Subject: joint for the teaching arm

Our agency equips technical colleges with robot arms. We need 250 six-axis arms a year, all six joints alike, so 1,500 joints. Please design a hollow-shaft harmonic joint actuator, complete with its drive electronics. We buy by tender and check every figure on finished joints.

Each joint gives 27.5 N m rated and 53 N m peak, and turns at 258°/s on 48 V. It lifts 5 kg on a lever of half a metre, with its axis at any angle. A standing torque of 66 N m must do no damage. With the power off it holds 55 N m. The output turns 180° either way, and its angle is known at switch-on without a homing move.

The links are settled. The fixed link has a recess 80 mm across, and in its floor twelve M3 screws on a 74 mm circle in four groups of three, 22.5° apart, and two opposite 3 mm pins between groups. The moving link has a recess 67 mm across, and in its floor eight M3 screws on a 58 mm circle in four pairs, 30° apart within a pair, and one 3 mm pin. Its face lies 16 mm in front of the fixed link's. From that face to the tips of the rear connectors there is 105 mm. A joint may weigh 1.5 kg. A 16 mm cable bundle passes through its middle.

Supply is 24 to 48 V, at most 300 W a joint, in and on to the next joint by XT30 plugs. Control is by CAN. A 24 V stop line must cut the drive and hold the load without software.

The arms work indoors at 10 to 35 °C, with some dust and no water. Our workshop must be able to change electronics, sensors and whatever holds the load without opening the gearing.

You turn and mill from bar. You cut no gears, and there will be no moulds or dies for this job.

## Design

**What the arm asks of one joint**

5 kg on half a metre is 5 × 9.81 × 0.5 = 24.5 N m, which leaves 3 N m of the rated torque for the link's own weight. With the axis upright the same 24.5 N m tilts the output, so the output bearing must take moments. At rated torque and full speed the output gives 27.5 × 4.5 rad/s = 124 W. The hardest static case is 66 N m through the gear and both bolted faces.

**Gear ratio and the turning member**

I buy the gear as a size 17 set with 160 and 162 teeth. The flexspline's brim is clamped in the body and the circular spline turns, so the ratio is 162/2 = 81. The motor then runs at 43 × 81 = 3,480 rpm and needs 27.5 / (81 × 0.7) = 0.49 N m at 70% efficiency. A ratio of 51 would need 0.77 N m. At the same diameter that is about 5 mm more stator and some 100 g, most of my reserve in mass.

**A hat-shaped flexspline, with the bearing inside it**

A cup has its floor where the shaft's bearing could stand. The hat is open, with a 42 mm bore, and a 40.6 mm nose of the housing reaches 13.5 mm into it with the locating bearing and the shaft seal. With a cup the nose would have to move back, and up to 13.5 mm more would bring 91 mm to 104.5 of the 105 allowed.

The rotor overhangs this 6805 bearing. The second bearing, a 6705, floats in the output plate, 22 mm further down. Its 0.02 mm of seat play moves the rotor's far end by about 0.01 mm either way, against an air gap of 0.6 mm.

**Cables beside a fast shaft**

If the cables ran in the bare shaft, its 21.4 mm bore would pass them at 3.9 m/s. A tube therefore turns with the output: 18 mm inside, 20.5 mm outside, 0.45 mm clear of the shaft. It is screwed to the output plate and steadied by a 6704 bearing in the rear cover.

**Holding the load**

A brake on the output would need 55 / (2 × 0.3 × 0.02 m) = 4.6 kN of spring force. On the motor shaft the gear divides the load by 81. Six springs give 71 N on a two-faced disc: 71 × 2 × 0.3 × 0.02 = 0.85 N m, or 69 N m at the output.

The coil has 300 turns and pulls in with 1 A. That is 300 ampere-turns against the 280 needed at the widest gap, only 7% more, so pull-in at that gap is to be tested. Hot, it takes 22 V.

**Motor and output**

The stator is 60 × 10 mm, rated 0.5 N m and 1.4 peak. Its 0.5 × 81 × 0.7 = 28.4 N m covers the rating, and 53 N m takes 0.94 N m. It is bonded in a 60.05 mm seat and cured at 120 °C, so the aluminium has shrunk onto it at any working heat. At 1.4 N m the bond carries 47 N on 1,885 mm², or 0.025 MPa.

The magnets sit on an aluminium hub pressed on the steel shaft with 0.06 mm of interference. Warming by 80 °C takes about 0.02 mm of that.

The output runs on crossed rollers on a 62.5 mm circle, which take thrust, radial load and tilting in one row. At 24.5 N m of tilt the hardest-loaded roller carries about 100 N.

**Bolted faces at 66 N m**

Sixteen M2.5 screws clamp housing, brim and bearing ring. At 1.5 kN each and a friction of 0.15 they hold 16 × 1.5 × 0.15 × 37 mm = 133 N m. The fixed link's twelve M3 screws at 2 kN hold as much. The moving link's eight M3 screws at 2 kN hold 8 × 2 × 0.15 × 29 mm = 70 N m. That is less than the 74 N m of a brake stop, so the fitting sheet that goes with each joint calls for screws of class 12.9, tightened to 0.2 × 3 kN × 3 mm = 1.8 N m. At 3 kN each they hold 8 × 3 × 0.15 × 29 mm = 104 N m, which is still the tightest joint in the path.

**Knowing the angle**

A sensor on the motor alone can't tell which of 81 turns it is in. One magnetic ring therefore turns with the shaft and one with the tube, and they face the two sides of one board, each 0.5 mm from its chip. Both hubs are bonded on a gauge, so the gaps don't depend on the height of the stack.

**Made from bar**

With no casting tools, the large parts are turned and then milled. Housing and output plate are 7075, because both are clamped hard against the gear. Sleeve, cover and tube are 6061. Seats that must share an axis are cut in one chucking. The shaft is 42CrMo4, with its seal track hardened and its seats ground in one holding.

The brake's armature and pressure plate are cut by laser from mild steel and ground flat. The disc is milled from phenolic laminate. Gear set, main bearing, motor parts, coil, code rings, ball bearings and seals are bought.

**Boards and leads**

The drive board hangs in the rear cover, and a thermal pad takes the MOSFETs' heat to it. Power and bus sockets open through windows in the cover. Motor, thermistor, brake and encoder leads rise in bays of the sleeve, with loops that let the cover stand 25 mm up while they are plugged in. No internal lead twists. The stop line is to open the brake's switch and float the motor bridge in hardware.

**Assembly and repair**

1. Bond the stator in and press in the shaft seal.
2. Join shaft, cam and reducer, and bolt them to the housing.
3. Press in the locating bearing, then press on the rotor hub and brake hub.
4. Fit the output plate with its tube.
5. Lower the sleeve with the brake energised, and turn the rotor until the disc drops over its square hub.
6. Set the motor's code hub, the encoder board and the output's code hub, press on the tube bearing, and close the cover.

For repair, the cover, tube bearing, code hubs and encoder board come off first, then the sleeve with the brake. The gear stays shut. The encoders are calibrated again afterwards.

**Check against the brief**

Besides the tests, sums and questions named below, three needs are still open, and all must be settled before release: the arm's fresh power feeds, the arm's battery for the turn count, and the drive board's circuit and firmware. The model has none of them yet.

- **Rated torque, 27.5 N m:** 28.4 N m calculated. It falls short if efficiency drops below 68%, as it may with cold grease. Continuous running at 35 °C is to be tested; if the torque falls short, the stator must be longer.
- **Peak torque, 53 N m:** met by the motor, at 0.94 of its 1.4 N m, and just equal to the gear's peak rating of 53 N m. Peak torque at full speed would need 53 × 4.5 / 0.7 = 341 W, so the two aren't available together.
- **Speed, 258°/s on 48 V:** to be tested under load. Expect less on 24 V.
- **5 kg at half a metre:** 24.5 N m is within the calculated 28.4. To be tested with the axis level, and upright for the tilting load on the bearing.
- **66 N m standing:** bolted faces calculated at 104 N m or more, with a friction of 0.15 and the moving link's screws tightened to the fitting sheet. For the gear this is above its peak rating, so its momentary limit must be had from the maker before release, and the gear is to be tested.
- **55 N m with power off:** 69 N m calculated. It needs a friction of at least 0.24 from the laminate, to be tested hot and worn.
- **Travel:** met. The joint itself turns endlessly; the cables set the limit.
- **Angle at switch-on:** met within the turn. At exactly 180° either way both ends read alike, and only a turn count tells them apart. The drive board has a socket for the battery that keeps it, but the arm must supply the battery.
- **Links:** met, with 80 and 67 mm pilots, the screw and pin patterns, and 16 mm between the faces. The pilots' tolerances are still to be matched to the recesses with the buyer.
- **Length:** met, 91 mm over the power plugs against 105.
- **Mass:** about 1,350 g estimated against 1,500, to be weighed.
- **Cable bundle:** met, 18 mm bore for a 16 mm bundle.
- **Supply:** missed for six joints on one chain. Rated torque at full speed takes 177 W at the shaft; total draw is to be tested. Each plug carries 15 A, so one chain on 48 V feeds two joints at their full 300 W, not six. The arm must therefore bring in a fresh feed with its own 15 A fuse at every second joint, and on 24 V at every joint (15 × 24 = 360 W), which takes up room in the cable bundle. The feeds' route and their room in the 16 mm bundle are to be worked out with the buyer.
- **CAN and stop line:** missed as yet. Sockets are provided, but the drive board's circuit and firmware are still to be worked out, and the stop is to be tested.
- **Dust:** the gear's grease is sealed in, but the cover's windows are open, so dust can reach the drive board and the tube's bearing, which is only shielded. To be tested; if dust does harm, the board needs a protective coating and the bearing contact seals.
- **Repair without opening the gear:** met, but the workshop needs pullers and the gauges that set the code hubs.
- **1,500 a year without moulds, dies or gear cutting:** no part I make needs any of the three. The machine hours for 1,500 a year are still to be worked out.

Two weak spots remain. A brake stop under rated load puts an estimated 74 N m on the gear, to be tested against its momentary limit. The moving link's screws hold 104 N m against it when tightened to the fitting sheet; at 2 kN each they would hold only 70 N m, and the link might slip onto its pin. Whether the link's material bears 3 kN under each screw head is to be checked. On a 24 V supply the hot coil has only 2 V in hand, so a sagging supply may fail to release the brake. The lowest voltage at each joint is to be worked out before release; if it can fall below 22 V, the coil needs thicker wire.

design.py (build123d, millimetres) builds the pieces and their assembly, and ends with product, the parts list, where each made piece names the folder of its shop programs. Its other words: bodies: what moves as one, the first standing still; joins: how the copies of a body hold; joints: a tree, each at 0 in the pose drawn; after: joints that move first; stops: copies that meet at the end of a range; couples: gears, screws, belts and cables; springs: their two ends; cables: drawn only; order: each copy with the way it comes from, and how far; show: about six seconds of the product at work; stands: false if it is held, hung or bolted down; mounted: what a wall, door or bench holds; part_of: the larger machine; yearly: how many are made in a year; spec: the ratings, loads, sizes and flows of such a product; drives: what moves each axis; tools: tool points with their payload; unit: two parts of one bought reducer or screw; tolerances: datums, sizes and fits that matter, by piece. Part 1 of 2:

FILE: design.py
"""Hollow-shaft strain wave joint actuator: 80 mm, 81:1, with brake, two encoders and servo drive.

 Z_... are heights in the product; a piece's own sizes run from its datum face."""
import math

from build123d import *


# ---------------------------------------------------------------- outside
BODY_D = 80
WAIST_D = 74
OUTPUT_D = 67
BORE_D = 18
PLATE_T = 3.5
SPLINE_T = 6
RING_LOWER_T = 9.3
RING_UPPER_T = 4.2
BRIM_T = 3
FLANGE_T = 11.2
LIP_T = 3
HOUSING_L = 21.5
SLEEVE_L = 18.5
COVER_L = 14.5
SEAM = 0.2  # edge break at each seam
LEAD = 0.3  # lead-in of seats and spigots
FIT = 0.04  # play of a spigot or a bonded seat, off the shaft
PILOT, UNIT_PILOT = 0.02, 0.01  # play of the pilots that centre the gear: on turned pieces, and ground inside the reducer
PRESS, SLIDE = 0.02, 0.02  # interference of a light press fit, play of a floating bearing ring
RUBBER_PRESS = 0.2  # oversize of a pressed-in rubber part
SPIGOT_L = 1.2

Z_SPLINE = PLATE_T
Z_INNER_RING = Z_SPLINE + SPLINE_T
Z_RING = 16
Z_RACE = Z_RING + RING_LOWER_T
Z_BRIM = Z_RACE + RING_UPPER_T
Z_HOUSING = Z_BRIM + BRIM_T
Z_SLEEVE = Z_HOUSING + HOUSING_L
Z_COVER = Z_SLEEVE + SLEEVE_L
Z_TOP = Z_COVER + COVER_L

# ---------------------------------------------------------------- standard parts
PITCH = {2: 0.4, 2.5: 0.45, 3: 0.5}
CLEARANCE = {2: 2.4, 2.5: 2.9, 3: 3.4}
CAP_HEAD = {2: (3.8, 1.5), 2.5: (4.5, 2), 3: (5.5, 2.5)}  # ISO 4762: head and key
SINK_D = 4.6  # takes an ISO 10642 M2 head
DOWEL_D, DOWEL_L, DOWEL_CORE, DOWEL_PLAY = 2.5, 6, 2.3, 0.2  # the spigots centre, the dowels only clock
FRONT_BEARING = (25, 32, 4)  # 6705: bore, outside, width
REAR_BEARING = (25, 37, 7)  # 6805
TUBE_BEARING = (20, 27, 4)  # 6704
BEARING_PRESS = 0.01  # the mean of a k5 shaft or an M6 bore
FRONT_JOURNAL_D, REAR_JOURNAL_D, TUBE_JOURNAL_D = (b[0] + BEARING_PRESS for b in (FRONT_BEARING, REAR_BEARING, TUBE_BEARING))
REAR_SEAT_D = REAR_BEARING[1] - BEARING_PRESS
SHAFT_SEAL = (28, 35, 4)
SNAP_T, SNAP_GROOVE, BORE_GROOVE_D = 1.5, 1.6, 38.2  # SB 37 snap ring
SHIM_BORE, SHIM_T = 33, 0.3  # under the snap ring, chosen in steps of 0.05 so that the 6805 has no end float
WASHER_H, WASHER_FREE, WASHER_T = 1, 2, 0.5  # the wave washer's working and free height, and its strip
CORD, CORD_GROOVE_W, CORD_GROOVE_T = 1, 1.4, 0.8  # O-rings
BRIM_ORING_D, PLATE_ORING_D = 67, 48
SEAT_ORING_D, SEAT_GROOVE_W = 31.5, 1.3  # round the 6705: with that bearing's contact seals it shuts the grease room

# ---------------------------------------------------------------- reducer: size 17 hat set, 160 and 162 teeth
RATIO = 162 // (162 - 160)
TEETH_D = 43.2  # pitch circle
TEETH_W = 7
FLEX_BORE, FLEX_WALL = 42, 0.3
BRIM_BORE, BRIM_SPIGOT_L = 66, 1
# Three pilots hold the circular spline within 0.02 of the motor's axis: housing in brim, upper ring in brim, spline in inner ring
RING_PILOT_BORE, RING_PILOT_D, RING_PILOT_L = 67.2, 69.4, 1.2
CAM_D, CAM_LIFT, CAM_W = 30.3, 0.25, 6.2  # mean diameter, rise a side, width
# The cam comes with the set, hardened, its bearing fitted; it is ordered with an H6 bore, and ground on a mandrel of its seat's size
CAM_BORE, CAM_LIP_D, CAM_LIP_T = 27, 31.6, 0.5
RACE_D, ROLLER_D, ROLLERS = 62.5, 4, 44
INNER_RING_BORE = 52
MAIN_SEAL = (RACE_D - 0.5, 66, 2.5)
RING_PCD, RING_SCREWS = 74, 16
POCKET_W, POCKET_T = 5.5, 2.8
CLAMP_ANGLE = 90 - 180 / RING_SCREWS  # two screws hold the split ring together
# The fixed link has twelve M3 threads and two pin holes of its own in the lands between the pockets
BASE_ANGLES = [CLAMP_ANGLE + k * 360 / RING_SCREWS for k in range(RING_SCREWS) if k % 4]
BASE_THREAD_L, LINK_PIN_D, LINK_PIN_L = 6, 3, 4  # a 3 H7 hole clocks each link
OUTPUT_PCD = 58
OUTPUT_ANGLE = -19
NOTCHES, NOTCH_W, NOTCH_T = 4, 6.6, 1.9
NOTCH_ANGLES = [k * 360 / NOTCHES for k in range(NOTCHES)]
LINK_ANGLES = [a + s for a in NOTCH_ANGLES for s in (-15, 15)]  # the next link's M3 screws
SPLINE_ANGLES = [a + s for a in NOTCH_ANGLES for s in (30, 45, 60)]
SPLINE_SINK, OUTPUT_THREAD_L = 3.2, 6

# ---------------------------------------------------------------- output plate and cable tube
PLATE_BOSS_D, PLATE_BOSS_H = 47, 8
TUBE_FLANGE_D, TUBE_FLANGE_T, TUBE_SPIGOT_L = 45, 2, 1
TUBE_PCD, TUBE_SCREWS, TUBE_THREAD_L = 38, 4, 3.8  # blind threads keep the grease in
TUBE_SET_BACK = 0.1  # the tube's flange stays clear of the link
TUBE_D = 20.5
Z_TUBE_END = Z_TOP - 0.8
Z_SHAFT = TUBE_FLANGE_T + TUBE_SPIGOT_L + WASHER_H
Z_SEAT_ORING = Z_SHAFT + FRONT_BEARING[2] / 2
Z_TEETH = PLATE_BOSS_H + 0.5

# ---------------------------------------------------------------- motor and its housing (datum: the face on the brim)
STATOR_D, STATOR_BORE, STACK_L, WINDING_L = 60, 43, 10, 4.5
STATOR_SLOTS, POLES, AIR_GAP = 18, 20, 0.6
ROTOR_BORE, ROTOR_L = 33, 14
WINDING_D = 56.4
STATOR_SEAT, PARTITION_TOP = 7.5, 2  # the motor's maker asks for 1 round the end windings, and 2 to any steel
STATOR_BOND, STATOR_ENTRY_D = 0.05, 60.4  # the bonded H7 seat that the motor's maker asks for
NOSE_D, NOSE_L, NOSE_LIP_D, NOSE_LIP_T = 40.6, 13.5, 30, 1
BEARING_SEAT = -8
WAIST_R, LIP_SLOPE = 1.5, 1
HOUSING_SPIGOT_D = 75
HOUSING_TOP = HOUSING_L + SPIGOT_L
RING_THREAD_L, SLEEVE_THREAD_L = 7.2, 7.6
WIRE_SLOT_R, WIRE_SLOT_W, WIRE_SLOT_T = 31.7, 8, 5.5
Z_STATOR = Z_HOUSING + STATOR_SEAT
Z_ROTOR = Z_STATOR - (ROTOR_L - STACK_L) / 2
Z_REAR_BEARING = Z_HOUSING + BEARING_SEAT

# ---------------------------------------------------------------- rear cover (datum: its seam)
COVER_T, COVER_EDGE = 2, 0.5
COVER_BORE, COVER_SPIGOT_D = 75, 78
COVER_PCD, COVER_SCREWS, COVER_ANGLE = 73, 4, 38
COVER_SINK_D, COVER_SINK_T = 4.2, 2.3
COVER_DOWEL_ANGLE = COVER_ANGLE - 7
COVER_LIP_D, COVER_LIP_T = 24.6, 0.8
LUG_R, DOWEL_LUG_R, POST_R, COVER_BOSS_D = 3.4, 2.4, 2.5, 31
CUTTER_R = 1.6  # inside corners of the cover
BOARD_SEAT = 7.8
COVER_BOSS = COVER_L - COVER_LIP_T - TUBE_BEARING[2]
BEARING_FLOAT = 0.4  # the tube's bearing floats in the cover
Z_TUBE_BEARING = Z_COVER + COVER_BOSS - BEARING_FLOAT
OPEN_POSTS = [(-26.8, 20), (-25.8, -12.2)]  # the board's threads that run through to the outside
BLIND_POSTS = [(26, -23.1), (31.2, 4.5), (-11.5, -29)]  # the first two flank the power plugs
POST_THREAD_L = 4.1
POWER_WINDOW = [(7.9, -22), (12.6, -28), (29.8, -17.9), (33.8, -6.5), (21.4, -2.3), (17, -13)]
BUS_WINDOW = [(-5.6, -22.8), (-6, -29.9), (0.3, -30.1), (1.8, -31.7), (8.1, -31.2), (7, -22.8)]
BATTERY_WINDOW_AT, BATTERY_WINDOW_SIZE = (-20.3, -23.1), (5.2, 6.8)
WINDOW_R, BUS_WINDOW_R = 0.8, 1.4
LABEL_AT, LABEL_D, LABEL_T = (-27, 1), 9.6, 0.1

# ---------------------------------------------------------------- brake sleeve (datum: its lower seam)
SLEEVE_BORE, WEB_BORE, WEB_T = 60, 43, 2
SPIGOT_RELIEF = 0.3  # the sleeve seats on its rim alone, and the housing's spigot only centres it
SLEEVE_RECESS = SPIGOT_L + SPIGOT_RELIEF
WEB_TOP = SLEEVE_L - SPIGOT_L
WEB_UNDER = WEB_TOP - WEB_T
BAYS, BAY_ANGLE = 4, 90  # the bays lighten the wall and carry the leads
BAY_R, BAY_W, BAY_SPAN = 32.25, 10, 44
SOCKET_R, WAY_R, WAY_W = 32.8, 32.6, 9  # the sockets and the bulk capacitor hang in ways through the web
SLEEVE_PCD, SLEEVE_ANGLE = 67, COVER_ANGLE + 10
SLEEVE_SINK_D, SLEEVE_SINK_T = 5.5, 2.8  # DIN 974-1 for an M2.5 cap screw
SLEEVE_DOWEL_R, SLEEVE_DOWEL_ANGLE = 33, SLEEVE_ANGLE - 9
COVER_THREAD_L = 5.6
Z_WEB = Z_SLEEVE + WEB_TOP

# ---------------------------------------------------------------- brake (datum: the pole face)
# The springs' 71 N, on two faces of lining (friction 0.3) at a mean radius of 20, hold 0.85 N m: 2.5 times what the rated load asks.
# Against them the armature needs 210 ampere-turns when new, and 280 at its widest gap. The coil has 300 turns and 15 ohms,
# and pulls in with a regulated 1 A: 300 ampere-turns, hot or cold. At 120 C, with switches and fuse, that takes 22 V of the 24.
BRAKE_D, BRAKE_BORE, BRAKE_T = 56, 31, 7
COIL_BORE, COIL_D, COIL_T = 35, 45, 5
BRAKE_PCD, BRAKE_GAP = 50.5, 0.2
BRAKE_PLATE_T, PRESSURE_PLATE_BORE = 2, 35  # the armature is as thick
DISC_D, DISC_T, DISC_PLAY = 45.6, 1.5, 0.2
HUB_D, HUB_FLATS, HUB_BORE = 30, 27, 23.5  # the hub reaches right through the disc, into the armature's bore
HUB_NECK_D, HUB_NECK_L = 26.4, 3  # a puller grips under the square's corners
HUB_LEAD, DISC_LEAD = 0.7, 0.3  # these lead-ins catch a disc that lies 1.1 off centre; the spacers let it stray 0.45
SPACER_D, SPACER_PLAY = 4, 0.4
SPACER_L = DISC_T + BRAKE_PLATE_T + BRAKE_GAP
SPRING_D, SPRING_WIRE, SPRING_COILS, SPRING_L, SPRING_FREE = 3.2, 0.5, 5.5, 5.5, 7.5  # 12 N each
SPRING_POCKET_D = 3.4
SPRING_ANGLES = [60 * k for k in range(6)]
SPACER_ANGLES, MOUNT_ANGLES, POST_ANGLES = ([a + 120 * k for k in range(3)] for a in (30, 80, 100))
LEAD_ANGLE, LEAD_HOLE_D, LEAD_HOLE_Z = 45, 3, 2.8
LEAD_SLOT_W = 2.3  # from the pole face into that hole: the leads go in with the coil
OUTER_POLE_W = (BRAKE_D - COIL_D) / 2
BRAKE_ANGLE = BAY_ANGLE + 90 - LEAD_ANGLE
Z_POLE = Z_SLEEVE + WEB_UNDER - BRAKE_T
Z_ARMATURE = Z_POLE - BRAKE_GAP - BRAKE_PLATE_T
Z_DISC = Z_ARMATURE - DISC_T
Z_PRESSURE_PLATE = Z_DISC - BRAKE_PLATE_T
Z_BRAKE_HUB = Z_ROTOR + ROTOR_L
HUB_L = Z_ARMATURE + 0.2 + HUB_LEAD - Z_BRAKE_HUB

# ---------------------------------------------------------------- encoders
# The iC-MU150 reads a master track of 32 pole pairs, 1.5 a pole (30.56 across), and a nonius track of 31 pairs 3.6 further in (23.36)
CODE_PAIRS, CODE_POLE, TRACK_SPACING = 32, 1.5, 3.6
MASTER_R = CODE_PAIRS * CODE_POLE / math.pi
SENSOR_R = MASTER_R - TRACK_SPACING / 2
CODE_D, CODE_BORE, CODE_T = 33.5, 20.6, 1.5  # 1.4 of magnet beyond each track's middle
CODE_GAP, CHIP_T, CODE_FLANGE_T = 0.5, 0.9, 1.2
CODE_HUB_D, CODE_RIM_H, CODE_COLLAR_L = 35.2, 0.8, 4
CODE_SETTING = 0.4  # each hub slides this far either way, and is bonded on a gauge that sets its air gap within 0.05
ENCODER_BOARD_D, ENCODER_BOARD_BORE, ENCODER_BOARD_T = 56, 21, 1.2
ENCODER_TAB_W, ENCODER_TAB_R, POST_L = 13, 36, 3
BOARD_HOLE_D = 2.2
Z_ENCODER_BOARD = Z_WEB + POST_L
Z_MOTOR_CODE = Z_ENCODER_BOARD - CHIP_T - CODE_GAP - CODE_T
Z_OUTPUT_CODE = Z_ENCODER_BOARD + ENCODER_BOARD_T + CHIP_T + CODE_GAP
Z_SHAFT_END = Z_MOTOR_CODE - CODE_SETTING
# The encoder lead joins pin n to pin n; both sockets hang alike, and pin 1 is the first one round the axis
ENCODER_LEAD, SH_PITCH = ["+5V", "GND", "ENC_SCK", "ENC_MOSI", "ENC_MISO", "CS_MOTOR", "CS_OUTPUT", "GND"], 1

# ---------------------------------------------------------------- rotor shaft (datum: its lower end)
SHAFT_BORE, HUB_SEAT_D = 21.4, 24
HUB_PRESS = 0.06  # the aluminium rotor hub still grips at 100 C
CAM_PRESS, BRAKE_HUB_PRESS = 0.03, 0.04  # at the loose end of its tolerances each holds three times the motor's peak
SEAL_LEAD_D, SEAL_LEAD_L = 26.8, 1.8  # an 18 degree cone opens the seal's lip
CONE_L = 0.8  # a cone leads onto each press seat
ROTOR_SHOULDER_T, ROTOR_NOSE_D = 1, 27.6  # the rotor hub's nose clamps the 6805's inner ring on the shaft's shoulder
PULLER_PCD, PULLER_THREADS, PULLER_THREAD_L = 28.5, 4, 6.5  # M2.5, to draw the rotor hub off with its magnets
CAM_START = Z_TEETH + 0.3 - Z_SHAFT
CAM_END = CAM_START + CAM_W
CAM_FLANGE_D, CAM_CORNER = 32, 0.5
SEAL_START = CAM_END + 3.5  # a cone leads from the flange to the hardened seal track
JOURNAL_START = Z_REAR_BEARING - Z_SHAFT
Z_ROTOR_HUB = Z_REAR_BEARING + REAR_BEARING[2]
PRESS_START = Z_ROTOR_HUB - 0.3 - Z_SHAFT
PRESS_END = Z_BRAKE_HUB - 0.2 - Z_SHAFT
BRAKE_SEAT_END = Z_BRAKE_HUB + HUB_L - Z_SHAFT
SHAFT_L = Z_SHAFT_END - Z_SHAFT

# ---------------------------------------------------------------- drive board and its connectors
DRIVE_BOARD_D, DRIVE_BOARD_BORE, DRIVE_BOARD_T = 74.2, 37, 1.6
Z_DRIVE_TOP = Z_COVER + BOARD_SEAT
Z_DRIVE_BOARD = Z_DRIVE_TOP - DRIVE_BOARD_T
XT30_SIZE, XT30_PITCH, XT30_HOLE = (10.2, 5.2, 10.7), 5, 1.8
POWER_ANGLE, POWER_R, POWER_OFFSETS = -19, 26.8, (-5.8, -0.4)
MR30_SIZE, MR30_PITCH, MR30_HOLE, MR30_PLUG_L = (11.9, 5.4, 9), 3.5, 1.9, 5
GH2, GH3, GH4 = (5.75, 4.25, 4.05), (7, 4.25, 4.05), (8.25, 4.25, 4.05)  # JST top-entry sockets: length, width, height
SH2, SH8 = (4, 2.9, 4.25), (10, 2.9, 4.25)
SIGNAL_PLUG_L = 2.5  # what a plug stands out of its socket
BUS_SOCKETS = [(-2.4, -26.4, 90), (4.2, -27, 90)]  # x, y, turn
SERVICE_SOCKET = (14.8, -21, 33)
BATTERY_SOCKET = (*BATTERY_WINDOW_AT, 90)
PHASE_ANGLE, THERMISTOR_ANGLE, COIL_ANGLE = BAY_ANGLE, BAY_ANGLE + 19, BAY_ANGLE + 90
COIL_SOCKET_ANGLE = COIL_ANGLE + 14
ENCODER_ANGLE, LINK_SOCKET_ANGLE = BAY_ANGLE + 168, BAY_ANGLE + 192  # the two ends of the encoder lead
FET_SIZE, FET_R, FET_PITCH, FETS = (3.3, 3.3, 1.05), 27, 4.6, 6
LAND_SIZE, PAD_SIZE = (29, 5), (27, 4, 1)  # the cover's heat land and its pad


# ================================================================ helpers
def polar(r, angle):
    return r * math.cos(math.radians(angle)), r * math.sin(math.radians(angle))


def circle_of(pcd, angles):
    return [polar(pcd / 2, a) for a in angles]


def spread(count, start=0):
    return [start + k * 360 / count for k in range(count)]


def turned_by(angle, x, y):
    """The point (x, y) of a frame that is turned about the axis."""
    (c, s) = polar(1, angle)
    return x * c - y * s, x * s + y * c


def corners(section):
    """A section's (diameter, z[, chamfer]) corners as (radius, z) points, with the chamfers cut."""
    plain = [Vector(p[0] / 2, p[1]) for p in section]
    points = []
    for k, (corner, here) in enumerate(zip(section, plain)):
        sides = (plain[k - 1], plain[(k + 1) % len(plain)])
        points += [here + (side - here).normalized() * corner[2] for side in sides] if len(corner) > 2 else [here]
    return [(p.X, p.Y) for p in points]


def half_section(section):
    with BuildSketch(Plane.XZ) as sketch:
        with BuildLine():
            Polyline(*corners(section), close=True)
        make_face()
    return sketch.sketch


def ring(bore, d, z0, z1, edge=0):
    """The section of a plain ring."""
    return [(*p, edge) if edge else p for p in ((bore, z0), (d, z0), (d, z1), (bore, z1))]


def turned(section):
    with BuildPart() as piece:
        revolve(half_section(section), Axis.Z)
    return piece.part


def kidney(r, width, start, span):
    """A curved slot about the axis."""
    with BuildSketch() as slot:
        SlotArc(Edge.make_circle(r, start_angle=start, end_angle=start + span), width)
    return slot.sketch


def top(z):
    return Plane.XY.offset(z)


def under(z):
    """A face that looks down; x and y keep their sense through at()."""
    return Plane((0, 0, z), x_dir=(1, 0, 0), z_dir=(0, 0, -1))


def at(face, points):
    """Places on a face, each looking out of it."""
    return Locations(*[Plane((x, y, face.origin.Z), x_dir=(1, 0, 0), z_dir=face.z_dir).location for x, y in points])


def drill(d, depth):
    Cylinder(d / 2, depth, align=(Align.CENTER, Align.CENTER, Align.MAX), mode=Mode.SUBTRACT)


def core_depth(m, thread_l):
    return thread_l + 3 * PITCH[m]


def tap(m, thread_l):
    drill(m - PITCH[m], core_depth(m, thread_l))
    drill(m, thread_l)


def ream(d, depth):
    drill(DOWEL_CORE, depth + 0.6)
    drill(d, depth)


def countersink(d):
    Cone(0, d / 2, d / 2, align=(Align.CENTER, Align.CENTER, Align.MAX), mode=Mode.SUBTRACT)


def block(length, width, height, mode=Mode.ADD):
    Box(length, width, height, align=(Align.CENTER, Align.CENTER, Align.MIN), mode=mode)


# ================================================================ hole patterns that two pieces share
RING_HOLES = circle_of(RING_PCD, spread(RING_SCREWS))
CLAMP_HOLES = circle_of(RING_PCD, spread(2, CLAMP_ANGLE))
BASE_HOLES, BASE_PINS = circle_of(RING_PCD, BASE_ANGLES), circle_of(RING_PCD, spread(2, CLAMP_ANGLE + 90))
OUTPUT_PIN = polar(OUTPUT_PCD / 2, 180 / NOTCHES)
PULLER_HOLES = circle_of(PULLER_PCD, spread(PULLER_THREADS))
NOTCH_HOLES, LINK_HOLES, SPLINE_HOLES = (circle_of(OUTPUT_PCD, a) for a in (NOTCH_ANGLES, LINK_ANGLES, SPLINE_ANGLES))
TUBE_HOLES = circle_of(TUBE_PCD, spread(TUBE_SCREWS, 45))
SLEEVE_HOLES = circle_of(SLEEVE_PCD, spread(BAYS, SLEEVE_ANGLE))
COVER_HOLES = circle_of(COVER_PCD, spread(COVER_SCREWS, COVER_ANGLE))
SLEEVE_DOWEL = polar(SLEEVE_DOWEL_R, SLEEVE_DOWEL_ANGLE)
COVER_DOWEL = polar(COVER_PCD / 2, COVER_DOWEL_ANGLE)
DOWEL_SEAT, DOWEL_SOCKET = (DOWEL_D - PRESS, DOWEL_L / 2), (DOWEL_D + DOWEL_PLAY, DOWEL_L / 2 + 0.5)  # diameter, depth
SPRING_HOLES, SPACER_HOLES = (circle_of(BRAKE_PCD, a) for a in (SPRING_ANGLES, SPACER_ANGLES))
BRAKE_THREADS = circle_of(BRAKE_PCD, sorted(SPACER_ANGLES + MOUNT_ANGLES + POST_ANGLES))
MOUNT_HOLES, POST_HOLES = (circle_of(BRAKE_PCD, [BRAKE_ANGLE + a for a in some]) for some in (MOUNT_ANGLES, POST_ANGLES))
POWER_PLUGS = [turned_by(POWER_ANGLE, POWER_R, b) for b in POWER_OFFSETS]
POWER_PINS = [turned_by(POWER_ANGLE, POWER_R + s * XT30_PITCH / 2, b) for b in POWER_OFFSETS for s in (-1, 1)]
PHASE_PINS = [turned_by(PHASE_ANGLE, SOCKET_R, k * MR30_PITCH) for k in (-1, 0, 1)]
FET_PLACES = [turned_by(PHASE_ANGLE, FET_R, (k - (FETS - 1) / 2) * FET_PITCH) for k in range(FETS)]
WIRE_SLOT = (WIRE_SLOT_R, WIRE_SLOT_W, BAY_ANGLE - BAY_SPAN / 2, BAY_SPAN)

# ================================================================ housings
HOUSING_SECTION = [
    (NOSE_LIP_D, -NOSE_L, LEAD), (NOSE_D, -NOSE_L, 0.5), (NOSE_D, -BRIM_SPIGOT_L),
    (BRIM_BORE - PILOT, -BRIM_SPIGOT_L, LEAD), (BRIM_BORE - PILOT, 0), (BODY_D, 0, SEAM),
    (BODY_D, HOUSING_L, SEAM), (HOUSING_SPIGOT_D - FIT, HOUSING_L), (HOUSING_SPIGOT_D - FIT, HOUSING_TOP, LEAD),
    (STATOR_ENTRY_D, HOUSING_TOP, 0.5), (STATOR_ENTRY_D, STATOR_SEAT + STACK_L + 1.5), (STATOR_D + STATOR_BOND, STATOR_SEAT + STACK_L + 0.5),
    (STATOR_D + STATOR_BOND, STATOR_SEAT), (WINDING_D + 2, STATOR_SEAT), (WINDING_D + 2, PARTITION_TOP),
    (REAR_SEAT_D, PARTITION_TOP, LEAD), (REAR_SEAT_D, BEARING_SEAT),
    (SHAFT_SEAL[1], BEARING_SEAT, LEAD), (SHAFT_SEAL[1], NOSE_LIP_T - NOSE_L), (NOSE_LIP_D, NOSE_LIP_T - NOSE_L)]
HOUSING_GROOVE = BEARING_SEAT + REAR_BEARING[2] + SHIM_T + SNAP_T - SNAP_GROOVE


def waist_section():
    """The turned groove between flange and lip, with its sloped upper flank and broken edges."""
    r, lip = BODY_D / 2, HOUSING_L - LIP_T
    with BuildSketch(Plane.XZ) as waist:
        with BuildLine():
            Polyline((r + 1, FLANGE_T - LEAD - 1), (r - LEAD, FLANGE_T), (WAIST_D / 2, FLANGE_T), (WAIST_D / 2, lip - LIP_SLOPE),
                     (r, lip), (r + 1, lip + LIP_SLOPE * 2 / (BODY_D - WAIST_D)), close=True)
        make_face()
        fillet(waist.vertices().group_by(Axis.X)[0], WAIST_R)
    return waist.sketch


def make_motor_housing():
    with BuildPart() as housing:
        revolve(half_section(HOUSING_SECTION), Axis.Z)
        revolve(waist_section(), Axis.Z, mode=Mode.SUBTRACT)
        revolve(half_section(ring(SHAFT_SEAL[1], BORE_GROOVE_D, HOUSING_GROOVE, HOUSING_GROOVE + SNAP_GROOVE)), Axis.Z, mode=Mode.SUBTRACT)
        extrude(top(HOUSING_TOP) * kidney(*WIRE_SLOT), -WIRE_SLOT_T, mode=Mode.SUBTRACT)  # the motor's leads leave here
        with at(under(0), RING_HOLES):
            tap(2.5, RING_THREAD_L)
        with at(top(HOUSING_TOP), SLEEVE_HOLES):
            tap(2.5, SLEEVE_THREAD_L)
        with at(top(HOUSING_TOP), [SLEEVE_DOWEL]):
            ream(*DOWEL_SEAT)
    return housing.part


BRAKE_PILOT_L = 1.8
SLEEVE_SECTION = [
    (HOUSING_SPIGOT_D, 0, LEAD), (BODY_D, 0, SEAM), (BODY_D, SLEEVE_L, SEAM),
    (COVER_SPIGOT_D, SLEEVE_L, SEAM), (COVER_SPIGOT_D, WEB_TOP), (WEB_BORE, WEB_TOP, LEAD), (WEB_BORE, WEB_UNDER),
    (BRAKE_D, WEB_UNDER), (BRAKE_D, WEB_UNDER - BRAKE_PILOT_L, 0.5), (SLEEVE_BORE, WEB_UNDER - BRAKE_PILOT_L),
    (SLEEVE_BORE, SLEEVE_RECESS, 0.5), (HOUSING_SPIGOT_D, SLEEVE_RECESS)]
BAY = (BAY_R, BAY_W, BAY_ANGLE - BAY_SPAN / 2, BAY_SPAN)
WAY = (WAY_R, WAY_W, BAY_ANGLE - BAY_SPAN / 2, BAY_SPAN)


def make_brake_sleeve():
    with BuildPart() as sleeve:
        revolve(half_section(SLEEVE_SECTION), Axis.Z)
        for turn in spread(BAYS):
            extrude(Rot(Z=turn) * kidney(*BAY), WEB_UNDER, dir=(0, 0, 1), mode=Mode.SUBTRACT)
            extrude(Rot(Z=turn) * kidney(*WAY), WEB_TOP, dir=(0, 0, 1), mode=Mode.SUBTRACT)
        with at(top(WEB_TOP), SLEEVE_HOLES):
            drill(CLEARANCE[2.5], WEB_TOP)
            drill(SLEEVE_SINK_D, SLEEVE_SINK_T)
        with at(top(WEB_TOP), COVER_HOLES):
            tap(2, COVER_THREAD_L)
        with at(top(WEB_TOP), MOUNT_HOLES + POST_HOLES):
            drill(CLEARANCE[2], WEB_T)
        with at(top(WEB_TOP), [COVER_DOWEL]):
            ream(*DOWEL_SEAT)
        with at(under(SLEEVE_RECESS), [SLEEVE_DOWEL]):
            drill(*DOWEL_SOCKET)
    return sleeve.part


COVER_SECTION = [
    (COVER_BOSS_D + 2, -SPIGOT_L), (COVER_SPIGOT_D - FIT, -SPIGOT_L, LEAD), (COVER_SPIGOT_D - FIT, 0), (BODY_D, 0, SEAM),
    (BODY_D, COVER_L, COVER_EDGE), (COVER_LIP_D, COVER_L, LEAD), (COVER_LIP_D, COVER_L - COVER_LIP_T),
    (TUBE_BEARING[1] + SLIDE, COVER_L - COVER_LIP_T), (TUBE_BEARING[1] + SLIDE, COVER_BOSS, LEAD), (COVER_BOSS_D + 2, COVER_BOSS)]
COVER_FLOORS = [BOARD_SEAT, COVER_BOSS, COVER_L - COVER_T]


def lugged(d, gap, posts=()):
    """A disc with room for the lugs round the cover's screws and dowel, and for posts that stand near its wall."""
    lugs = [(p, LUG_R) for p in COVER_HOLES] + [(COVER_DOWEL, DOWEL_LUG_R)] + [(p, POST_R) for p in posts]
    with BuildSketch() as outline:
        Circle(d / 2)
        for (x, y), r in lugs:
            with Locations(Location((x, y), math.degrees(math.atan2(y, x)))):
                Circle(r + gap, mode=Mode.SUBTRACT)
                Rectangle(BODY_D / 8, 2 * (r + gap), align=(Align.MIN, Align.CENTER), mode=Mode.SUBTRACT)
        offset(amount=-CUTTER_R)
        offset(amount=CUTTER_R)
    return outline.sketch


def cover_room(step):
    """The cover's hollow down to each of its three floors: board seat, heat land, end wall."""
    with BuildSketch() as room:
        add(lugged(COVER_BORE, 0, [OPEN_POSTS[0], BLIND_POSTS[0]] if step else ()))
        if step:
            with Locations(*OPEN_POSTS[1:], *BLIND_POSTS[1:]):
                Circle(POST_R, mode=Mode.SUBTRACT)
        if step == 2:
            Circle(COVER_BOSS_D / 2, mode=Mode.SUBTRACT)
            with Locations(Location(polar(FET_R, PHASE_ANGLE), PHASE_ANGLE + 90)):
                RectangleRounded(*LAND_SIZE, 1, mode=Mode.SUBTRACT)
    return room.sketch


def cover_windows():
    with BuildSketch() as windows:
        for points, radius in ((POWER_WINDOW, WINDOW_R), (BUS_WINDOW, BUS_WINDOW_R)):
            Polygon(*points, align=None)
            fillet(windows.vertices(Select.LAST), radius)
        with Locations(BATTERY_WINDOW_AT):
            RectangleRounded(*BATTERY_WINDOW_SIZE, WINDOW_R)
    return windows.sketch


def make_rear_cover():
    with BuildPart() as cover:
        revolve(half_section(COVER_SECTION), Axis.Z)
        for step, floor in enumerate(COVER_FLOORS):
            extrude(top(-SPIGOT_L) * cover_room(step), floor + SPIGOT_L, dir=(0, 0, 1), mode=Mode.SUBTRACT)
        extrude(top(COVER_L) * cover_windows(), COVER_T, dir=(0, 0, -1), mode=Mode.SUBTRACT)
        chamfer([e for w in cover.faces().sort_by(Axis.Z)[-1].inner_wires() if len(w.edges()) > 1 for e in w.edges()], SEAM)
        with at(top(COVER_L), COVER_HOLES):
            drill(CLEARANCE[2], COVER_L + SPIGOT_L)
            drill(COVER_SINK_D, COVER_SINK_T)
            countersink(COVER_SINK_D + 2 * SEAM)
        with at(top(COVER_L), OPEN_POSTS):
            drill(2, COVER_L - BOARD_SEAT)
            countersink(2 + SEAM)
        with at(under(BOARD_SEAT), BLIND_POSTS):
            tap(2, POST_THREAD_L)
        with at(under(-SPIGOT_L), [COVER_DOWEL]):
            drill(*DOWEL_SOCKET)
    return cover.part


# ================================================================ output
PLATE_SECTION = [
    (TUBE_FLANGE_D, 0, LEAD), (OUTPUT_D, 0, 0.4), (OUTPUT_D, PLATE_T, SEAM), (PLATE_BOSS_D - PILOT, PLATE_T), (PLATE_BOSS_D - PILOT, PLATE_BOSS_H, 0.5),
    (FRONT_BEARING[1] + SLIDE, PLATE_BOSS_H, LEAD), (FRONT_BEARING[1] + SLIDE, TUBE_FLANGE_T, LEAD), (TUBE_FLANGE_D, TUBE_FLANGE_T)]
SEAT_GROOVE_D, SEAT_GROOVE = FRONT_BEARING[1] + 2 * CORD_GROOVE_T, Z_SEAT_ORING - SEAT_GROOVE_W / 2


def edge_pockets(pcd, width, angles):
    """Screw pockets that run out through the rim."""
    with BuildSketch() as pockets:
        for a in angles:
            SlotCenterPoint(polar(pcd / 2 + width / 2, a), polar(pcd / 2, a), width)
    return pockets.sketch


def make_output_plate():
    with BuildPart() as plate:
        revolve(half_section(PLATE_SECTION), Axis.Z)
        revolve(half_section(ring(FRONT_BEARING[0], SEAT_GROOVE_D, SEAT_GROOVE, SEAT_GROOVE + SEAT_GROOVE_W)), Axis.Z, mode=Mode.SUBTRACT)
        extrude(edge_pockets(OUTPUT_PCD, NOTCH_W, NOTCH_ANGLES), NOTCH_T, dir=(0, 0, 1), mode=Mode.SUBTRACT)
        with at(under(0), NOTCH_HOLES + LINK_HOLES):
            drill(CLEARANCE[3], PLATE_T)
        with at(under(0), [OUTPUT_PIN]):
            drill(LINK_PIN_D, PLATE_T)
            countersink(LINK_PIN_D + 2 * SEAM)
        with at(under(TUBE_FLANGE_T), TUBE_HOLES):
            tap(2, TUBE_THREAD_L)
    return plate.part


TUBE_FACE, TUBE_SHOULDER, TUBE_L = (z - TUBE_FLANGE_T for z in (TUBE_SET_BACK, Z_SHAFT_END - 1, Z_TUBE_END))
TUBE_SECTION = [
    (BORE_D, TUBE_FACE, 0.5), (TUBE_FLANGE_D - 0.2, TUBE_FACE, LEAD), (TUBE_FLANGE_D - 0.2, 0, LEAD),
    (FRONT_BEARING[1] - FIT, 0), (FRONT_BEARING[1] - FIT, TUBE_SPIGOT_L, LEAD), (TUBE_D, TUBE_SPIGOT_L), (TUBE_D, TUBE_SHOULDER),
    (TUBE_JOURNAL_D, TUBE_SHOULDER), (TUBE_JOURNAL_D, TUBE_L, LEAD), (BORE_D, TUBE_L, SEAM)]


def make_cable_tube():
    with BuildPart() as tube:
        revolve(half_section(TUBE_SECTION), Axis.Z)
        with at(under(TUBE_FACE), TUBE_HOLES):
            drill(CLEARANCE[2], TUBE_FLANGE_T)
            countersink(SINK_D)
    return tube.part


# ================================================================ rotor
SHAFT_SECTION = [
    (SHAFT_BORE, 0, LEAD), (FRONT_JOURNAL_D, 0, LEAD), (FRONT_JOURNAL_D, FRONT_BEARING[2]),
    (CAM_BORE + CAM_PRESS, FRONT_BEARING[2], SEAM), (CAM_BORE + CAM_PRESS, CAM_END, CAM_CORNER), (CAM_FLANGE_D, CAM_END), (CAM_FLANGE_D, CAM_END + 0.8),
    (SHAFT_SEAL[0], SEAL_START), (SHAFT_SEAL[0], JOURNAL_START - SEAL_LEAD_L), (SEAL_LEAD_D, JOURNAL_START),
    (REAR_JOURNAL_D, JOURNAL_START), (REAR_JOURNAL_D, PRESS_START - CONE_L),
    (HUB_SEAT_D + HUB_PRESS, PRESS_START), (HUB_SEAT_D + HUB_PRESS, PRESS_END - CONE_L),
    (HUB_BORE + BRAKE_HUB_PRESS, PRESS_END), (HUB_BORE + BRAKE_HUB_PRESS, BRAKE_SEAT_END - CONE_L), (HUB_BORE - FIT, BRAKE_SEAT_END),
    (HUB_BORE - FIT, SHAFT_L, LEAD), (SHAFT_BORE, SHAFT_L, SEAM)]


def make_rotor_shaft():
    return turned(SHAFT_SECTION)


ROTOR_HUB_L, MAGNET_SEAT = Z_BRAKE_HUB - Z_ROTOR_HUB, Z_ROTOR - Z_ROTOR_HUB
ROTOR_HUB_SECTION = [
    (HUB_SEAT_D, 0, LEAD), (ROTOR_NOSE_D, 0, SEAM), (ROTOR_NOSE_D, MAGNET_SEAT - ROTOR_SHOULDER_T), (ROTOR_BORE + 3, MAGNET_SEAT - ROTOR_SHOULDER_T, SEAM),
    (ROTOR_BORE + 3, MAGNET_SEAT), (ROTOR_BORE - FIT, MAGNET_SEAT), (ROTOR_BORE - FIT, ROTOR_HUB_L, LEAD), (HUB_SEAT_D, ROTOR_HUB_L, SEAM)]


def make_rotor_hub():
    with BuildPart() as hub:
        revolve(half_section(ROTOR_HUB_SECTION), Axis.Z)
        with at(top(ROTOR_HUB_L), PULLER_HOLES):
            tap(2.5, PULLER_THREAD_L)
    return hub.part


# ================================================================ brake
BRAKE_BODY_SECTION = ring(BRAKE_BORE, BRAKE_D - FIT, 0, BRAKE_T, LEAD)
BRAKE_HUB_SECTION = [(HUB_BORE, 0, LEAD), (HUB_NECK_D, 0, SEAM), (HUB_NECK_D, HUB_NECK_L), (HUB_D, HUB_NECK_L), (HUB_D, HUB_L), (HUB_BORE, HUB_L, SEAM)]
SPACER_SECTION = ring(BOARD_HOLE_D, SPACER_D, 0, SPACER_L)


def lead_slot():
    with BuildSketch() as slot:
        SlotCenterPoint(polar((BRAKE_D + COIL_D) / 4, LEAD_ANGLE), polar(BRAKE_D / 2 + 1, LEAD_ANGLE), LEAD_SLOT_W)
    return slot.sketch


def make_brake_body():
    with BuildPart() as body:
        revolve(half_section(BRAKE_BODY_SECTION), Axis.Z)
        revolve(half_section(ring(COIL_BORE, COIL_D, 0, COIL_T)), Axis.Z, mode=Mode.SUBTRACT)
        with at(under(0), SPRING_HOLES):
            drill(SPRING_POCKET_D, SPRING_L - BRAKE_GAP)
        with at(under(0), BRAKE_THREADS):
            drill(2, BRAKE_T)
        with Locations(Plane((*polar(BRAKE_D / 2, LEAD_ANGLE), LEAD_HOLE_Z), z_dir=polar(1, LEAD_ANGLE))):
            drill(LEAD_HOLE_D, OUTER_POLE_W + 1)
        extrude(lead_slot(), LEAD_HOLE_Z, dir=(0, 0, 1), mode=Mode.SUBTRACT)
    return body.part


def armature_outline():
    with BuildSketch() as outline:
        Circle(BRAKE_D / 2 - 0.25)
        Circle(BRAKE_BORE / 2, mode=Mode.SUBTRACT)  # it bridges both poles
        add(edge_pockets(BRAKE_PCD, SPACER_D + SPACER_PLAY, SPACER_ANGLES), mode=Mode.SUBTRACT)  # the spacers take the torque
    return outline.sketch


def make_brake_armature():
    with BuildPart() as armature:
        extrude(armature_outline(), BRAKE_PLATE_T)
    return armature.part


def pressure_plate_outline():
    with BuildSketch() as outline:
        Circle(BRAKE_D / 2 + 0.6)
        Circle(PRESSURE_PLATE_BORE / 2, mode=Mode.SUBTRACT)
    return outline.sketch


def make_pressure_plate():
    with BuildPart() as plate:
        extrude(pressure_plate_outline(), BRAKE_PLATE_T)
        with at(under(0), SPACER_HOLES):
            drill(CLEARANCE[2], BRAKE_PLATE_T)
            countersink(SINK_D)
    return plate.part


def drive_square(play):
    """The brake hub's outline: a square with round corners."""
    with BuildSketch() as square:
        Rectangle(HUB_FLATS + play, HUB_FLATS + play, rotation=45)
        Circle(HUB_D / 2 + 2 * play, mode=Mode.INTERSECT)
    return square.sketch


def make_brake_hub():
    with BuildPart() as hub:
        revolve(half_section(BRAKE_HUB_SECTION), Axis.Z)
        with BuildSketch():
            Rectangle(HUB_FLATS, HUB_FLATS, rotation=45)
        extrude(amount=HUB_L, mode=Mode.INTERSECT)
        chamfer(hub.faces().sort_by(Axis.Z)[-1].outer_wire().edges(), HUB_LEAD)
    return hub.part


def make_friction_disc():
    with BuildPart() as disc:
        with BuildSketch():
            Circle(DISC_D / 2)
            add(drive_square(DISC_PLAY), mode=Mode.SUBTRACT)
        extrude(amount=DISC_T)
        chamfer(disc.faces().sort_by(Axis.Z)[0].inner_wires()[0].edges(), DISC_LEAD)
    return disc.part


def make_brake_spacer():
    return turned(SPACER_SECTION)


def make_brake_spring():
    return turned(ring(SPRING_D - 2 * SPRING_WIRE, SPRING_D, 0, SPRING_L))


def make_brake_coil():
    return turned(ring(COIL_BORE + 0.1, COIL_D - 0.1, 0.3, COIL_T, LEAD))


def make_lead_bush():
    bore, d, length = 2.3, LEAD_HOLE_D + RUBBER_PRESS, OUTER_POLE_W - 0.1
    return turned([(bore, -length), (d, -length), (d, 0), (LEAD_HOLE_D + 1, 0), (LEAD_HOLE_D + 1, 0.5), (bore, 0.5)])


# ================================================================ encoders and boards
def code_hub_section(bore, collar_d, length):
    """Datum: the floor of the code ring's recess. A puller grips behind the flange."""
    return [(bore, -length, SEAM), (collar_d, -length, SEAM), (collar_d, -CODE_FLANGE_T), (CODE_HUB_D, -CODE_FLANGE_T, SEAM),
            (CODE_HUB_D, CODE_RIM_H, SEAM), (CODE_D + FIT, CODE_RIM_H, SEAM), (CODE_D + FIT, 0), (bore, 0, LEAD)]


MOTOR_CODE_HUB_SECTION = code_hub_section(HUB_BORE, HUB_BORE + 2.5, CODE_FLANGE_T + CODE_COLLAR_L)
OUTPUT_CODE_HUB_SECTION = code_hub_section(TUBE_JOURNAL_D + FIT, TUBE_BEARING[0] + 2.2, Z_TUBE_BEARING - Z_OUTPUT_CODE - CODE_T)


def make_motor_code_hub():
    return turned(MOTOR_CODE_HUB_SECTION)


def make_output_code_hub():
    return turned(OUTPUT_CODE_HUB_SECTION)


def make_code_ring():
    return turned([(CODE_BORE, 0), (CODE_D, 0, LEAD), (CODE_D, CODE_T), (CODE_BORE, CODE_T)])


def make_board_spacer():
    return turned(ring(BOARD_HOLE_D, SPACER_D, 0, POST_L))


def encoder_board_outline():
    with BuildSketch() as outline:
        Circle(ENCODER_BOARD_D / 2)
        Rectangle(ENCODER_TAB_R, ENCODER_TAB_W, rotation=ENCODER_ANGLE, align=(Align.MIN, Align.CENTER))
        fillet(outline.vertices().filter_by(lambda v: abs(v.Y) > 1), 1)
        Circle(ENCODER_BOARD_BORE / 2, mode=Mode.SUBTRACT)
    return outline.sketch


def make_encoder_board():
    with BuildPart() as board:
        extrude(encoder_board_outline(), ENCODER_BOARD_T)
        with Locations(*POST_HOLES):
            Hole(BOARD_HOLE_D / 2)
    return board.part


def drive_board_outline():
    with BuildSketch() as outline:
        add(lugged(DRIVE_BOARD_D, 0.6))
        Circle(DRIVE_BOARD_BORE / 2, mode=Mode.SUBTRACT)
    return outline.sketch


def make_drive_board():
    with BuildPart() as board:
        extrude(drive_board_outline(), DRIVE_BOARD_T, dir=(0, 0, 1))
        for holes, d in ((OPEN_POSTS + BLIND_POSTS, BOARD_HOLE_D), (POWER_PINS, XT30_HOLE), (PHASE_PINS, MR30_HOLE)):
            with Locations(*holes):
                Hole(d / 2)
    return board.part


# ================================================================ the bought reducer; its teeth aren't drawn
def race_groove():
    half = ROLLER_D / math.sqrt(2) + 0.03
    return half_section([(RACE_D - 2 * half, 0), (RACE_D, -half), (RACE_D + 2 * half, 0), (RACE_D, half)])


def make_flexspline():
    """Datum: the brim's lower face. The hat is drawn round, at the cam's long axis"""
    wall_d, rim, diaphragm = FLEX_BORE + 2 * FLEX_WALL, Z_TEETH - Z_BRIM, 0.9
    with BuildPart() as hat:
        revolve(half_section([
            (FLEX_BORE, rim), (TEETH_D - 0.1, rim), (TEETH_D - 0.1, rim + TEETH_W), (wall_d, rim + TEETH_W + 1), (wall_d, diaphragm, 0.5),
            (BRIM_BORE, diaphragm), (BRIM_BORE, 0), (BODY_D, 0, SEAM), (BODY_D, BRIM_T, LEAD), (BRIM_BORE, BRIM_T, SEAM),
            (BRIM_BORE, diaphragm + 0.4), (FLEX_BORE, diaphragm + 0.4, 0.7)]), Axis.Z)
        revolve(half_section(ring(BRIM_ORING_D, BRIM_ORING_D + 2 * CORD_GROOVE_W, BRIM_T - CORD_GROOVE_T, BRIM_T)), Axis.Z, mode=Mode.SUBTRACT)
        revolve(half_section(ring(RING_PILOT_BORE - 0.2, RING_PILOT_D, 0, RING_PILOT_L + 0.1)), Axis.Z, mode=Mode.SUBTRACT)
        with Locations(*RING_HOLES):
            Hole(CLEARANCE[2.5] / 2)
    return hat.part

def make_circular_spline():
    recess, spigot = Z_TEETH - 0.2 - Z_SPLINE, Z_TEETH + TEETH_W - Z_SPLINE
    with BuildPart() as spline:
        revolve(half_section([
            (PLATE_BOSS_D, 0, LEAD), (OUTPUT_D, 0, SEAM), (OUTPUT_D, SPLINE_T, 0.4), (INNER_RING_BORE - UNIT_PILOT, SPLINE_T),
            (INNER_RING_BORE - UNIT_PILOT, spigot, 0.5), (TEETH_D + 0.1, spigot, LEAD), (TEETH_D + 0.1, recess), (PLATE_BOSS_D, recess)]), Axis.Z)
        revolve(half_section(ring(PLATE_ORING_D, PLATE_ORING_D + 2 * CORD_GROOVE_W, 0, CORD_GROOVE_T)), Axis.Z, mode=Mode.SUBTRACT)
        with at(under(0), NOTCH_HOLES + LINK_HOLES + SPLINE_HOLES):
            drill(CLEARANCE[3], SPLINE_T)
        with at(under(0), SPLINE_HOLES):
            drill(5.9, SPLINE_SINK)
    return spline.part


def oval(d):
    """The cam's ellipse, or one that follows it, by its mean diameter."""
    with BuildSketch() as outline:
        Ellipse(d / 2 + CAM_LIFT, d / 2 - CAM_LIFT)
    return outline.sketch


def make_wave_cam():
    """Its lip and the shaft's flange shut the wave bearing in against thrust either way."""
    with BuildPart() as cam:
        extrude(oval(CAM_D), CAM_W)
        extrude(oval(CAM_LIP_D), -CAM_LIP_T)
        Hole(CAM_BORE / 2)
        chamfer(cam.edges().filter_by(GeomType.CIRCLE).sort_by(Axis.Z)[-1], CAM_CORNER + 0.1)
    return cam.part


def make_wave_bearing():
    """The flexible ball bearing, in the shape that the cam gives it."""
    outside, race, ball = FLEX_BORE - 2 * CAM_LIFT - 0.1, 1, 3.97
    middle = (outside + CAM_D) / 4
    with BuildPart() as bearing:
        with BuildSketch():
            add(oval(outside))
            add(oval(outside - 2 * race), mode=Mode.SUBTRACT)
            add(oval(CAM_D + 2 * race))
            add(oval(CAM_D - PRESS), mode=Mode.SUBTRACT)
        extrude(amount=CAM_W)
        with Locations(*[(polar(middle + CAM_LIFT, a)[0], polar(middle - CAM_LIFT, a)[1], CAM_W / 2) for a in spread(23, 4)]):
            Sphere(ball / 2)
    return bearing.part


def make_bearing_inner_ring():
    step, height = Z_RING - 0.4 - Z_INNER_RING, Z_BRIM - 0.5 - Z_INNER_RING
    with BuildPart() as inner:
        revolve(half_section([(INNER_RING_BORE, 0, LEAD), (OUTPUT_D, 0, 0.5), (OUTPUT_D, step, LEAD), (MAIN_SEAL[0], step),
                              (MAIN_SEAL[0], height, LEAD), (INNER_RING_BORE, height, LEAD)]), Axis.Z)
        revolve(Pos(Z=Z_RACE - Z_INNER_RING) * race_groove(), Axis.Z, mode=Mode.SUBTRACT)
        with at(under(0), NOTCH_HOLES + LINK_HOLES + SPLINE_HOLES):
            tap(3, OUTPUT_THREAD_L)
    return inner.part


def make_bearing_lower_ring():
    with BuildPart() as lower:
        revolve(half_section([(MAIN_SEAL[1], 0), (BODY_D, 0, SEAM), (BODY_D, RING_LOWER_T, LEAD), (RACE_D + 0.5, RING_LOWER_T),
                              (RACE_D + 0.5, POCKET_T), (MAIN_SEAL[1], POCKET_T)]), Axis.Z)
        revolve(Pos(Z=RING_LOWER_T) * race_groove(), Axis.Z, mode=Mode.SUBTRACT)
        extrude(edge_pockets(RING_PCD, POCKET_W, spread(RING_SCREWS) + spread(2, CLAMP_ANGLE)), POCKET_T, dir=(0, 0, 1), mode=Mode.SUBTRACT)
        with Locations(*RING_HOLES, *CLAMP_HOLES):
            Hole(CLEARANCE[2.5] / 2)
        with at(under(0), BASE_HOLES):
            tap(3, BASE_THREAD_L)
        with at(under(0), BASE_PINS):
            drill(LINK_PIN_D, LINK_PIN_L)
            countersink(LINK_PIN_D + 2 * LEAD)
    return lower.part


def make_bearing_upper_ring():
    """Its pilot, ground with the raceway, stands in the groove under the flexspline's brim."""
    pilot_d, pilot_top = RING_PILOT_D - UNIT_PILOT, RING_UPPER_T + RING_PILOT_L
    with BuildPart() as upper:
        revolve(half_section([(RACE_D + 0.5, 0), (BODY_D, 0, LEAD), (BODY_D, RING_UPPER_T, LEAD), (pilot_d, RING_UPPER_T), (pilot_d, pilot_top, LEAD),
                              (RING_PILOT_BORE, pilot_top), (RING_PILOT_BORE, RING_UPPER_T), (RACE_D + 0.5, RING_UPPER_T)]), Axis.Z)
        revolve(race_groove(), Axis.Z, mode=Mode.SUBTRACT)
        with Locations(*RING_HOLES):
            Hole(CLEARANCE[2.5] / 2)
        with Locations(*CLAMP_HOLES):
            Hole(2.5 / 2)
    return upper.part


def make_bearing_rollers():
    with BuildPart() as rollers:
        revolve(half_section(ring(RACE_D - 0.3, RACE_D + 0.3, -1, 1)), Axis.Z)  # cage
        for start, lean in ((0, 45), (360 / ROLLERS, -45)):
            with PolarLocations(RACE_D / 2, ROLLERS // 2, start):
                Cylinder(ROLLER_D / 2, ROLLER_D - 0.2, rotation=(0, lean, 0))
    return rollers.part


# ================================================================ other bought parts
def make_lip_seal(bore, d, width, oversize=0):
    """The open side, with the grease, is at +z. The lip is drawn as it lies unloaded, inside the shaft's diameter."""
    shape = [(0.93, 0), (1, 0.1), (1, 0.9), (0.93, 1), (0.72, 1), (0.72, 0.28), (0.35, 0.28), (0.35, 0.95), (0.23, 0.95), (-0.12, 0.72), (0.2, 0.28), (0.22, 0)]
    return turned([(bore + a * (d + oversize - bore), b * width) for a, b in shape])


def make_inner_ring(bore, d, width):
    return turned(ring(bore, bore + 0.32 * (d - bore), 0, width, SEAM))


def make_outer_ring(bore, d, width):
    """With its shields, which lie below the faces."""
    shield, land = bore + 0.32 * (d - bore) + 0.4, d - 0.28 * (d - bore)
    return turned([(shield, LEAD), (land, LEAD), (land, 0), (d, 0, SEAM), (d, width, SEAM), (land, width), (land, width - LEAD), (shield, width - LEAD)])


def make_snap_ring(bore, d):
    with BuildPart() as clip:
        revolve(half_section(ring(bore, d, 0, SNAP_T)), Axis.Z, 345)
    return clip.part


def make_bearing_shim():
    return turned(ring(SHIM_BORE, REAR_BEARING[1] - 0.1, 0, SHIM_T))


def make_wave_washer():
    t = WASHER_T
    wave = (WASHER_H + 0.2 - t) / 2
    edges = [Edge.make_spline([(*polar(d / 2, a), wave + wave * polar(1, 3 * a)[0]) for a in spread(36)], periodic=True) for d in (28.6, 31.6)]
    with BuildPart() as washer:
        extrude(Face.make_surface_from_curves(*edges), t, dir=(0, 0, 1))
    return washer.part


def make_o_ring(bore):
    with BuildPart() as seal:
        Torus((bore + CORD) / 2, CORD / 2)
    return seal.part


def make_motor_stator():
    with BuildPart() as stack:
        revolve(half_section(ring(STATOR_BORE, STATOR_D, 0, STACK_L, SEAM)), Axis.Z)
        with PolarLocations(STATOR_BORE / 2, STATOR_SLOTS):
            block(2.4, 1.2, STACK_L, Mode.SUBTRACT)  # slot mouths
    return stack.part


def make_motor_windings():
    bore, nose = STATOR_BORE + 2.6, 0.3 * WINDING_L
    with BuildPart() as windings:
        for foot, end in ((0, -WINDING_L), (STACK_L, STACK_L + WINDING_L)):
            revolve(half_section([(bore, foot), (WINDING_D, foot), (WINDING_D, end, nose), (bore, end, nose)]), Axis.Z)
            with Locations((0, 0, end)):
                with PolarLocations((bore + WINDING_D) / 4, STATOR_SLOTS):
                    Box(8, 0.9, 1.5 * WINDING_L, mode=Mode.SUBTRACT)  # between the coils
    return windings.part


def make_motor_rotor():
    with BuildPart() as rotor:
        revolve(half_section(ring(ROTOR_BORE, STATOR_BORE - 2 * AIR_GAP, 0, ROTOR_L, SEAM)), Axis.Z)
        with PolarLocations(STATOR_BORE / 2 - AIR_GAP, POLES):
            block(4.8, 0.5, ROTOR_L, Mode.SUBTRACT)  # between the magnets
    return rotor.part


def keyed_outline(length, width, key):
    """An AMASS shell: two corners are cut off, so that it goes in one way only."""
    with BuildSketch() as outline:
        Rectangle(length, width)
        chamfer(outline.vertices().group_by(Axis.X)[0], key)
        fillet(outline.vertices(), 0.3)
    return outline.sketch


def make_shell(size, pins, pitch):
    """XT30 or MR30 shell; z = 0 is the board."""
    length, width, height = size
    with BuildPart() as shell:
        extrude(keyed_outline(length, width, 1.3), height)
        extrude(top(height) * keyed_outline(length - 1, width - 1, 1), -6, mode=Mode.SUBTRACT)
        with GridLocations(pitch, 0, pins, 1):
            Hole(1)
    return shell.part


def make_pins(size, pins, pitch):
    with BuildPart() as contacts:
        with GridLocations(pitch, 0, pins, 1):
            add(turned([(0, -DRIVE_BOARD_T - 1), (1.6, -DRIVE_BOARD_T - 1), (1.6, 0), (2, 0), (2, size[2] - 1, 0.5), (0, size[2] - 1)]))
    return contacts.part


def make_phase_plug():
    length, width, height = MR30_SIZE
    with BuildPart() as plug:
        extrude(top(height) * keyed_outline(length, width, 1.3), MR30_PLUG_L)
        extrude(top(height) * keyed_outline(length - 1 + PRESS, width - 1 + PRESS, 1), -5.8)
        with GridLocations(MR30_PITCH, 0, 3, 1):
            Cylinder(1, 2 * height, mode=Mode.SUBTRACT)
    return plug.part


def make_socket(size):
    length, width, height = size
    with BuildPart() as socket:
        block(length, width, height)
        with Locations((0, 0, 1)):
            block(length - 1.6, width - 1.1, height, Mode.SUBTRACT)
        with Locations((0, width / 2, height - 2)):
            block(1.2, 1.2, 2, Mode.SUBTRACT)  # keyway
    return socket.part


def make_plug(size):
    length, width, height = size
    with BuildPart() as plug:
        with Locations((0, 0, 1)):
            block(length - 1.6 + 2 * PRESS, width - 1.1 + 2 * PRESS, height - 1 + SIGNAL_PLUG_L)
        with Locations((0, width / 2 - 0.5, height - 2)):
            block(1.1, 1, 2 + SIGNAL_PLUG_L)  # key
    return plug.part


def make_slab(size):
    with BuildPart() as slab:
        block(*size)
    return slab.part


def make_label():
    return turned(ring(0, LABEL_D, 0, LABEL_T))


def make_dowel():
    return turned([(0, 0), (DOWEL_D, 0, 0.2), (DOWEL_D, DOWEL_L, 0.2), (0, DOWEL_L)])
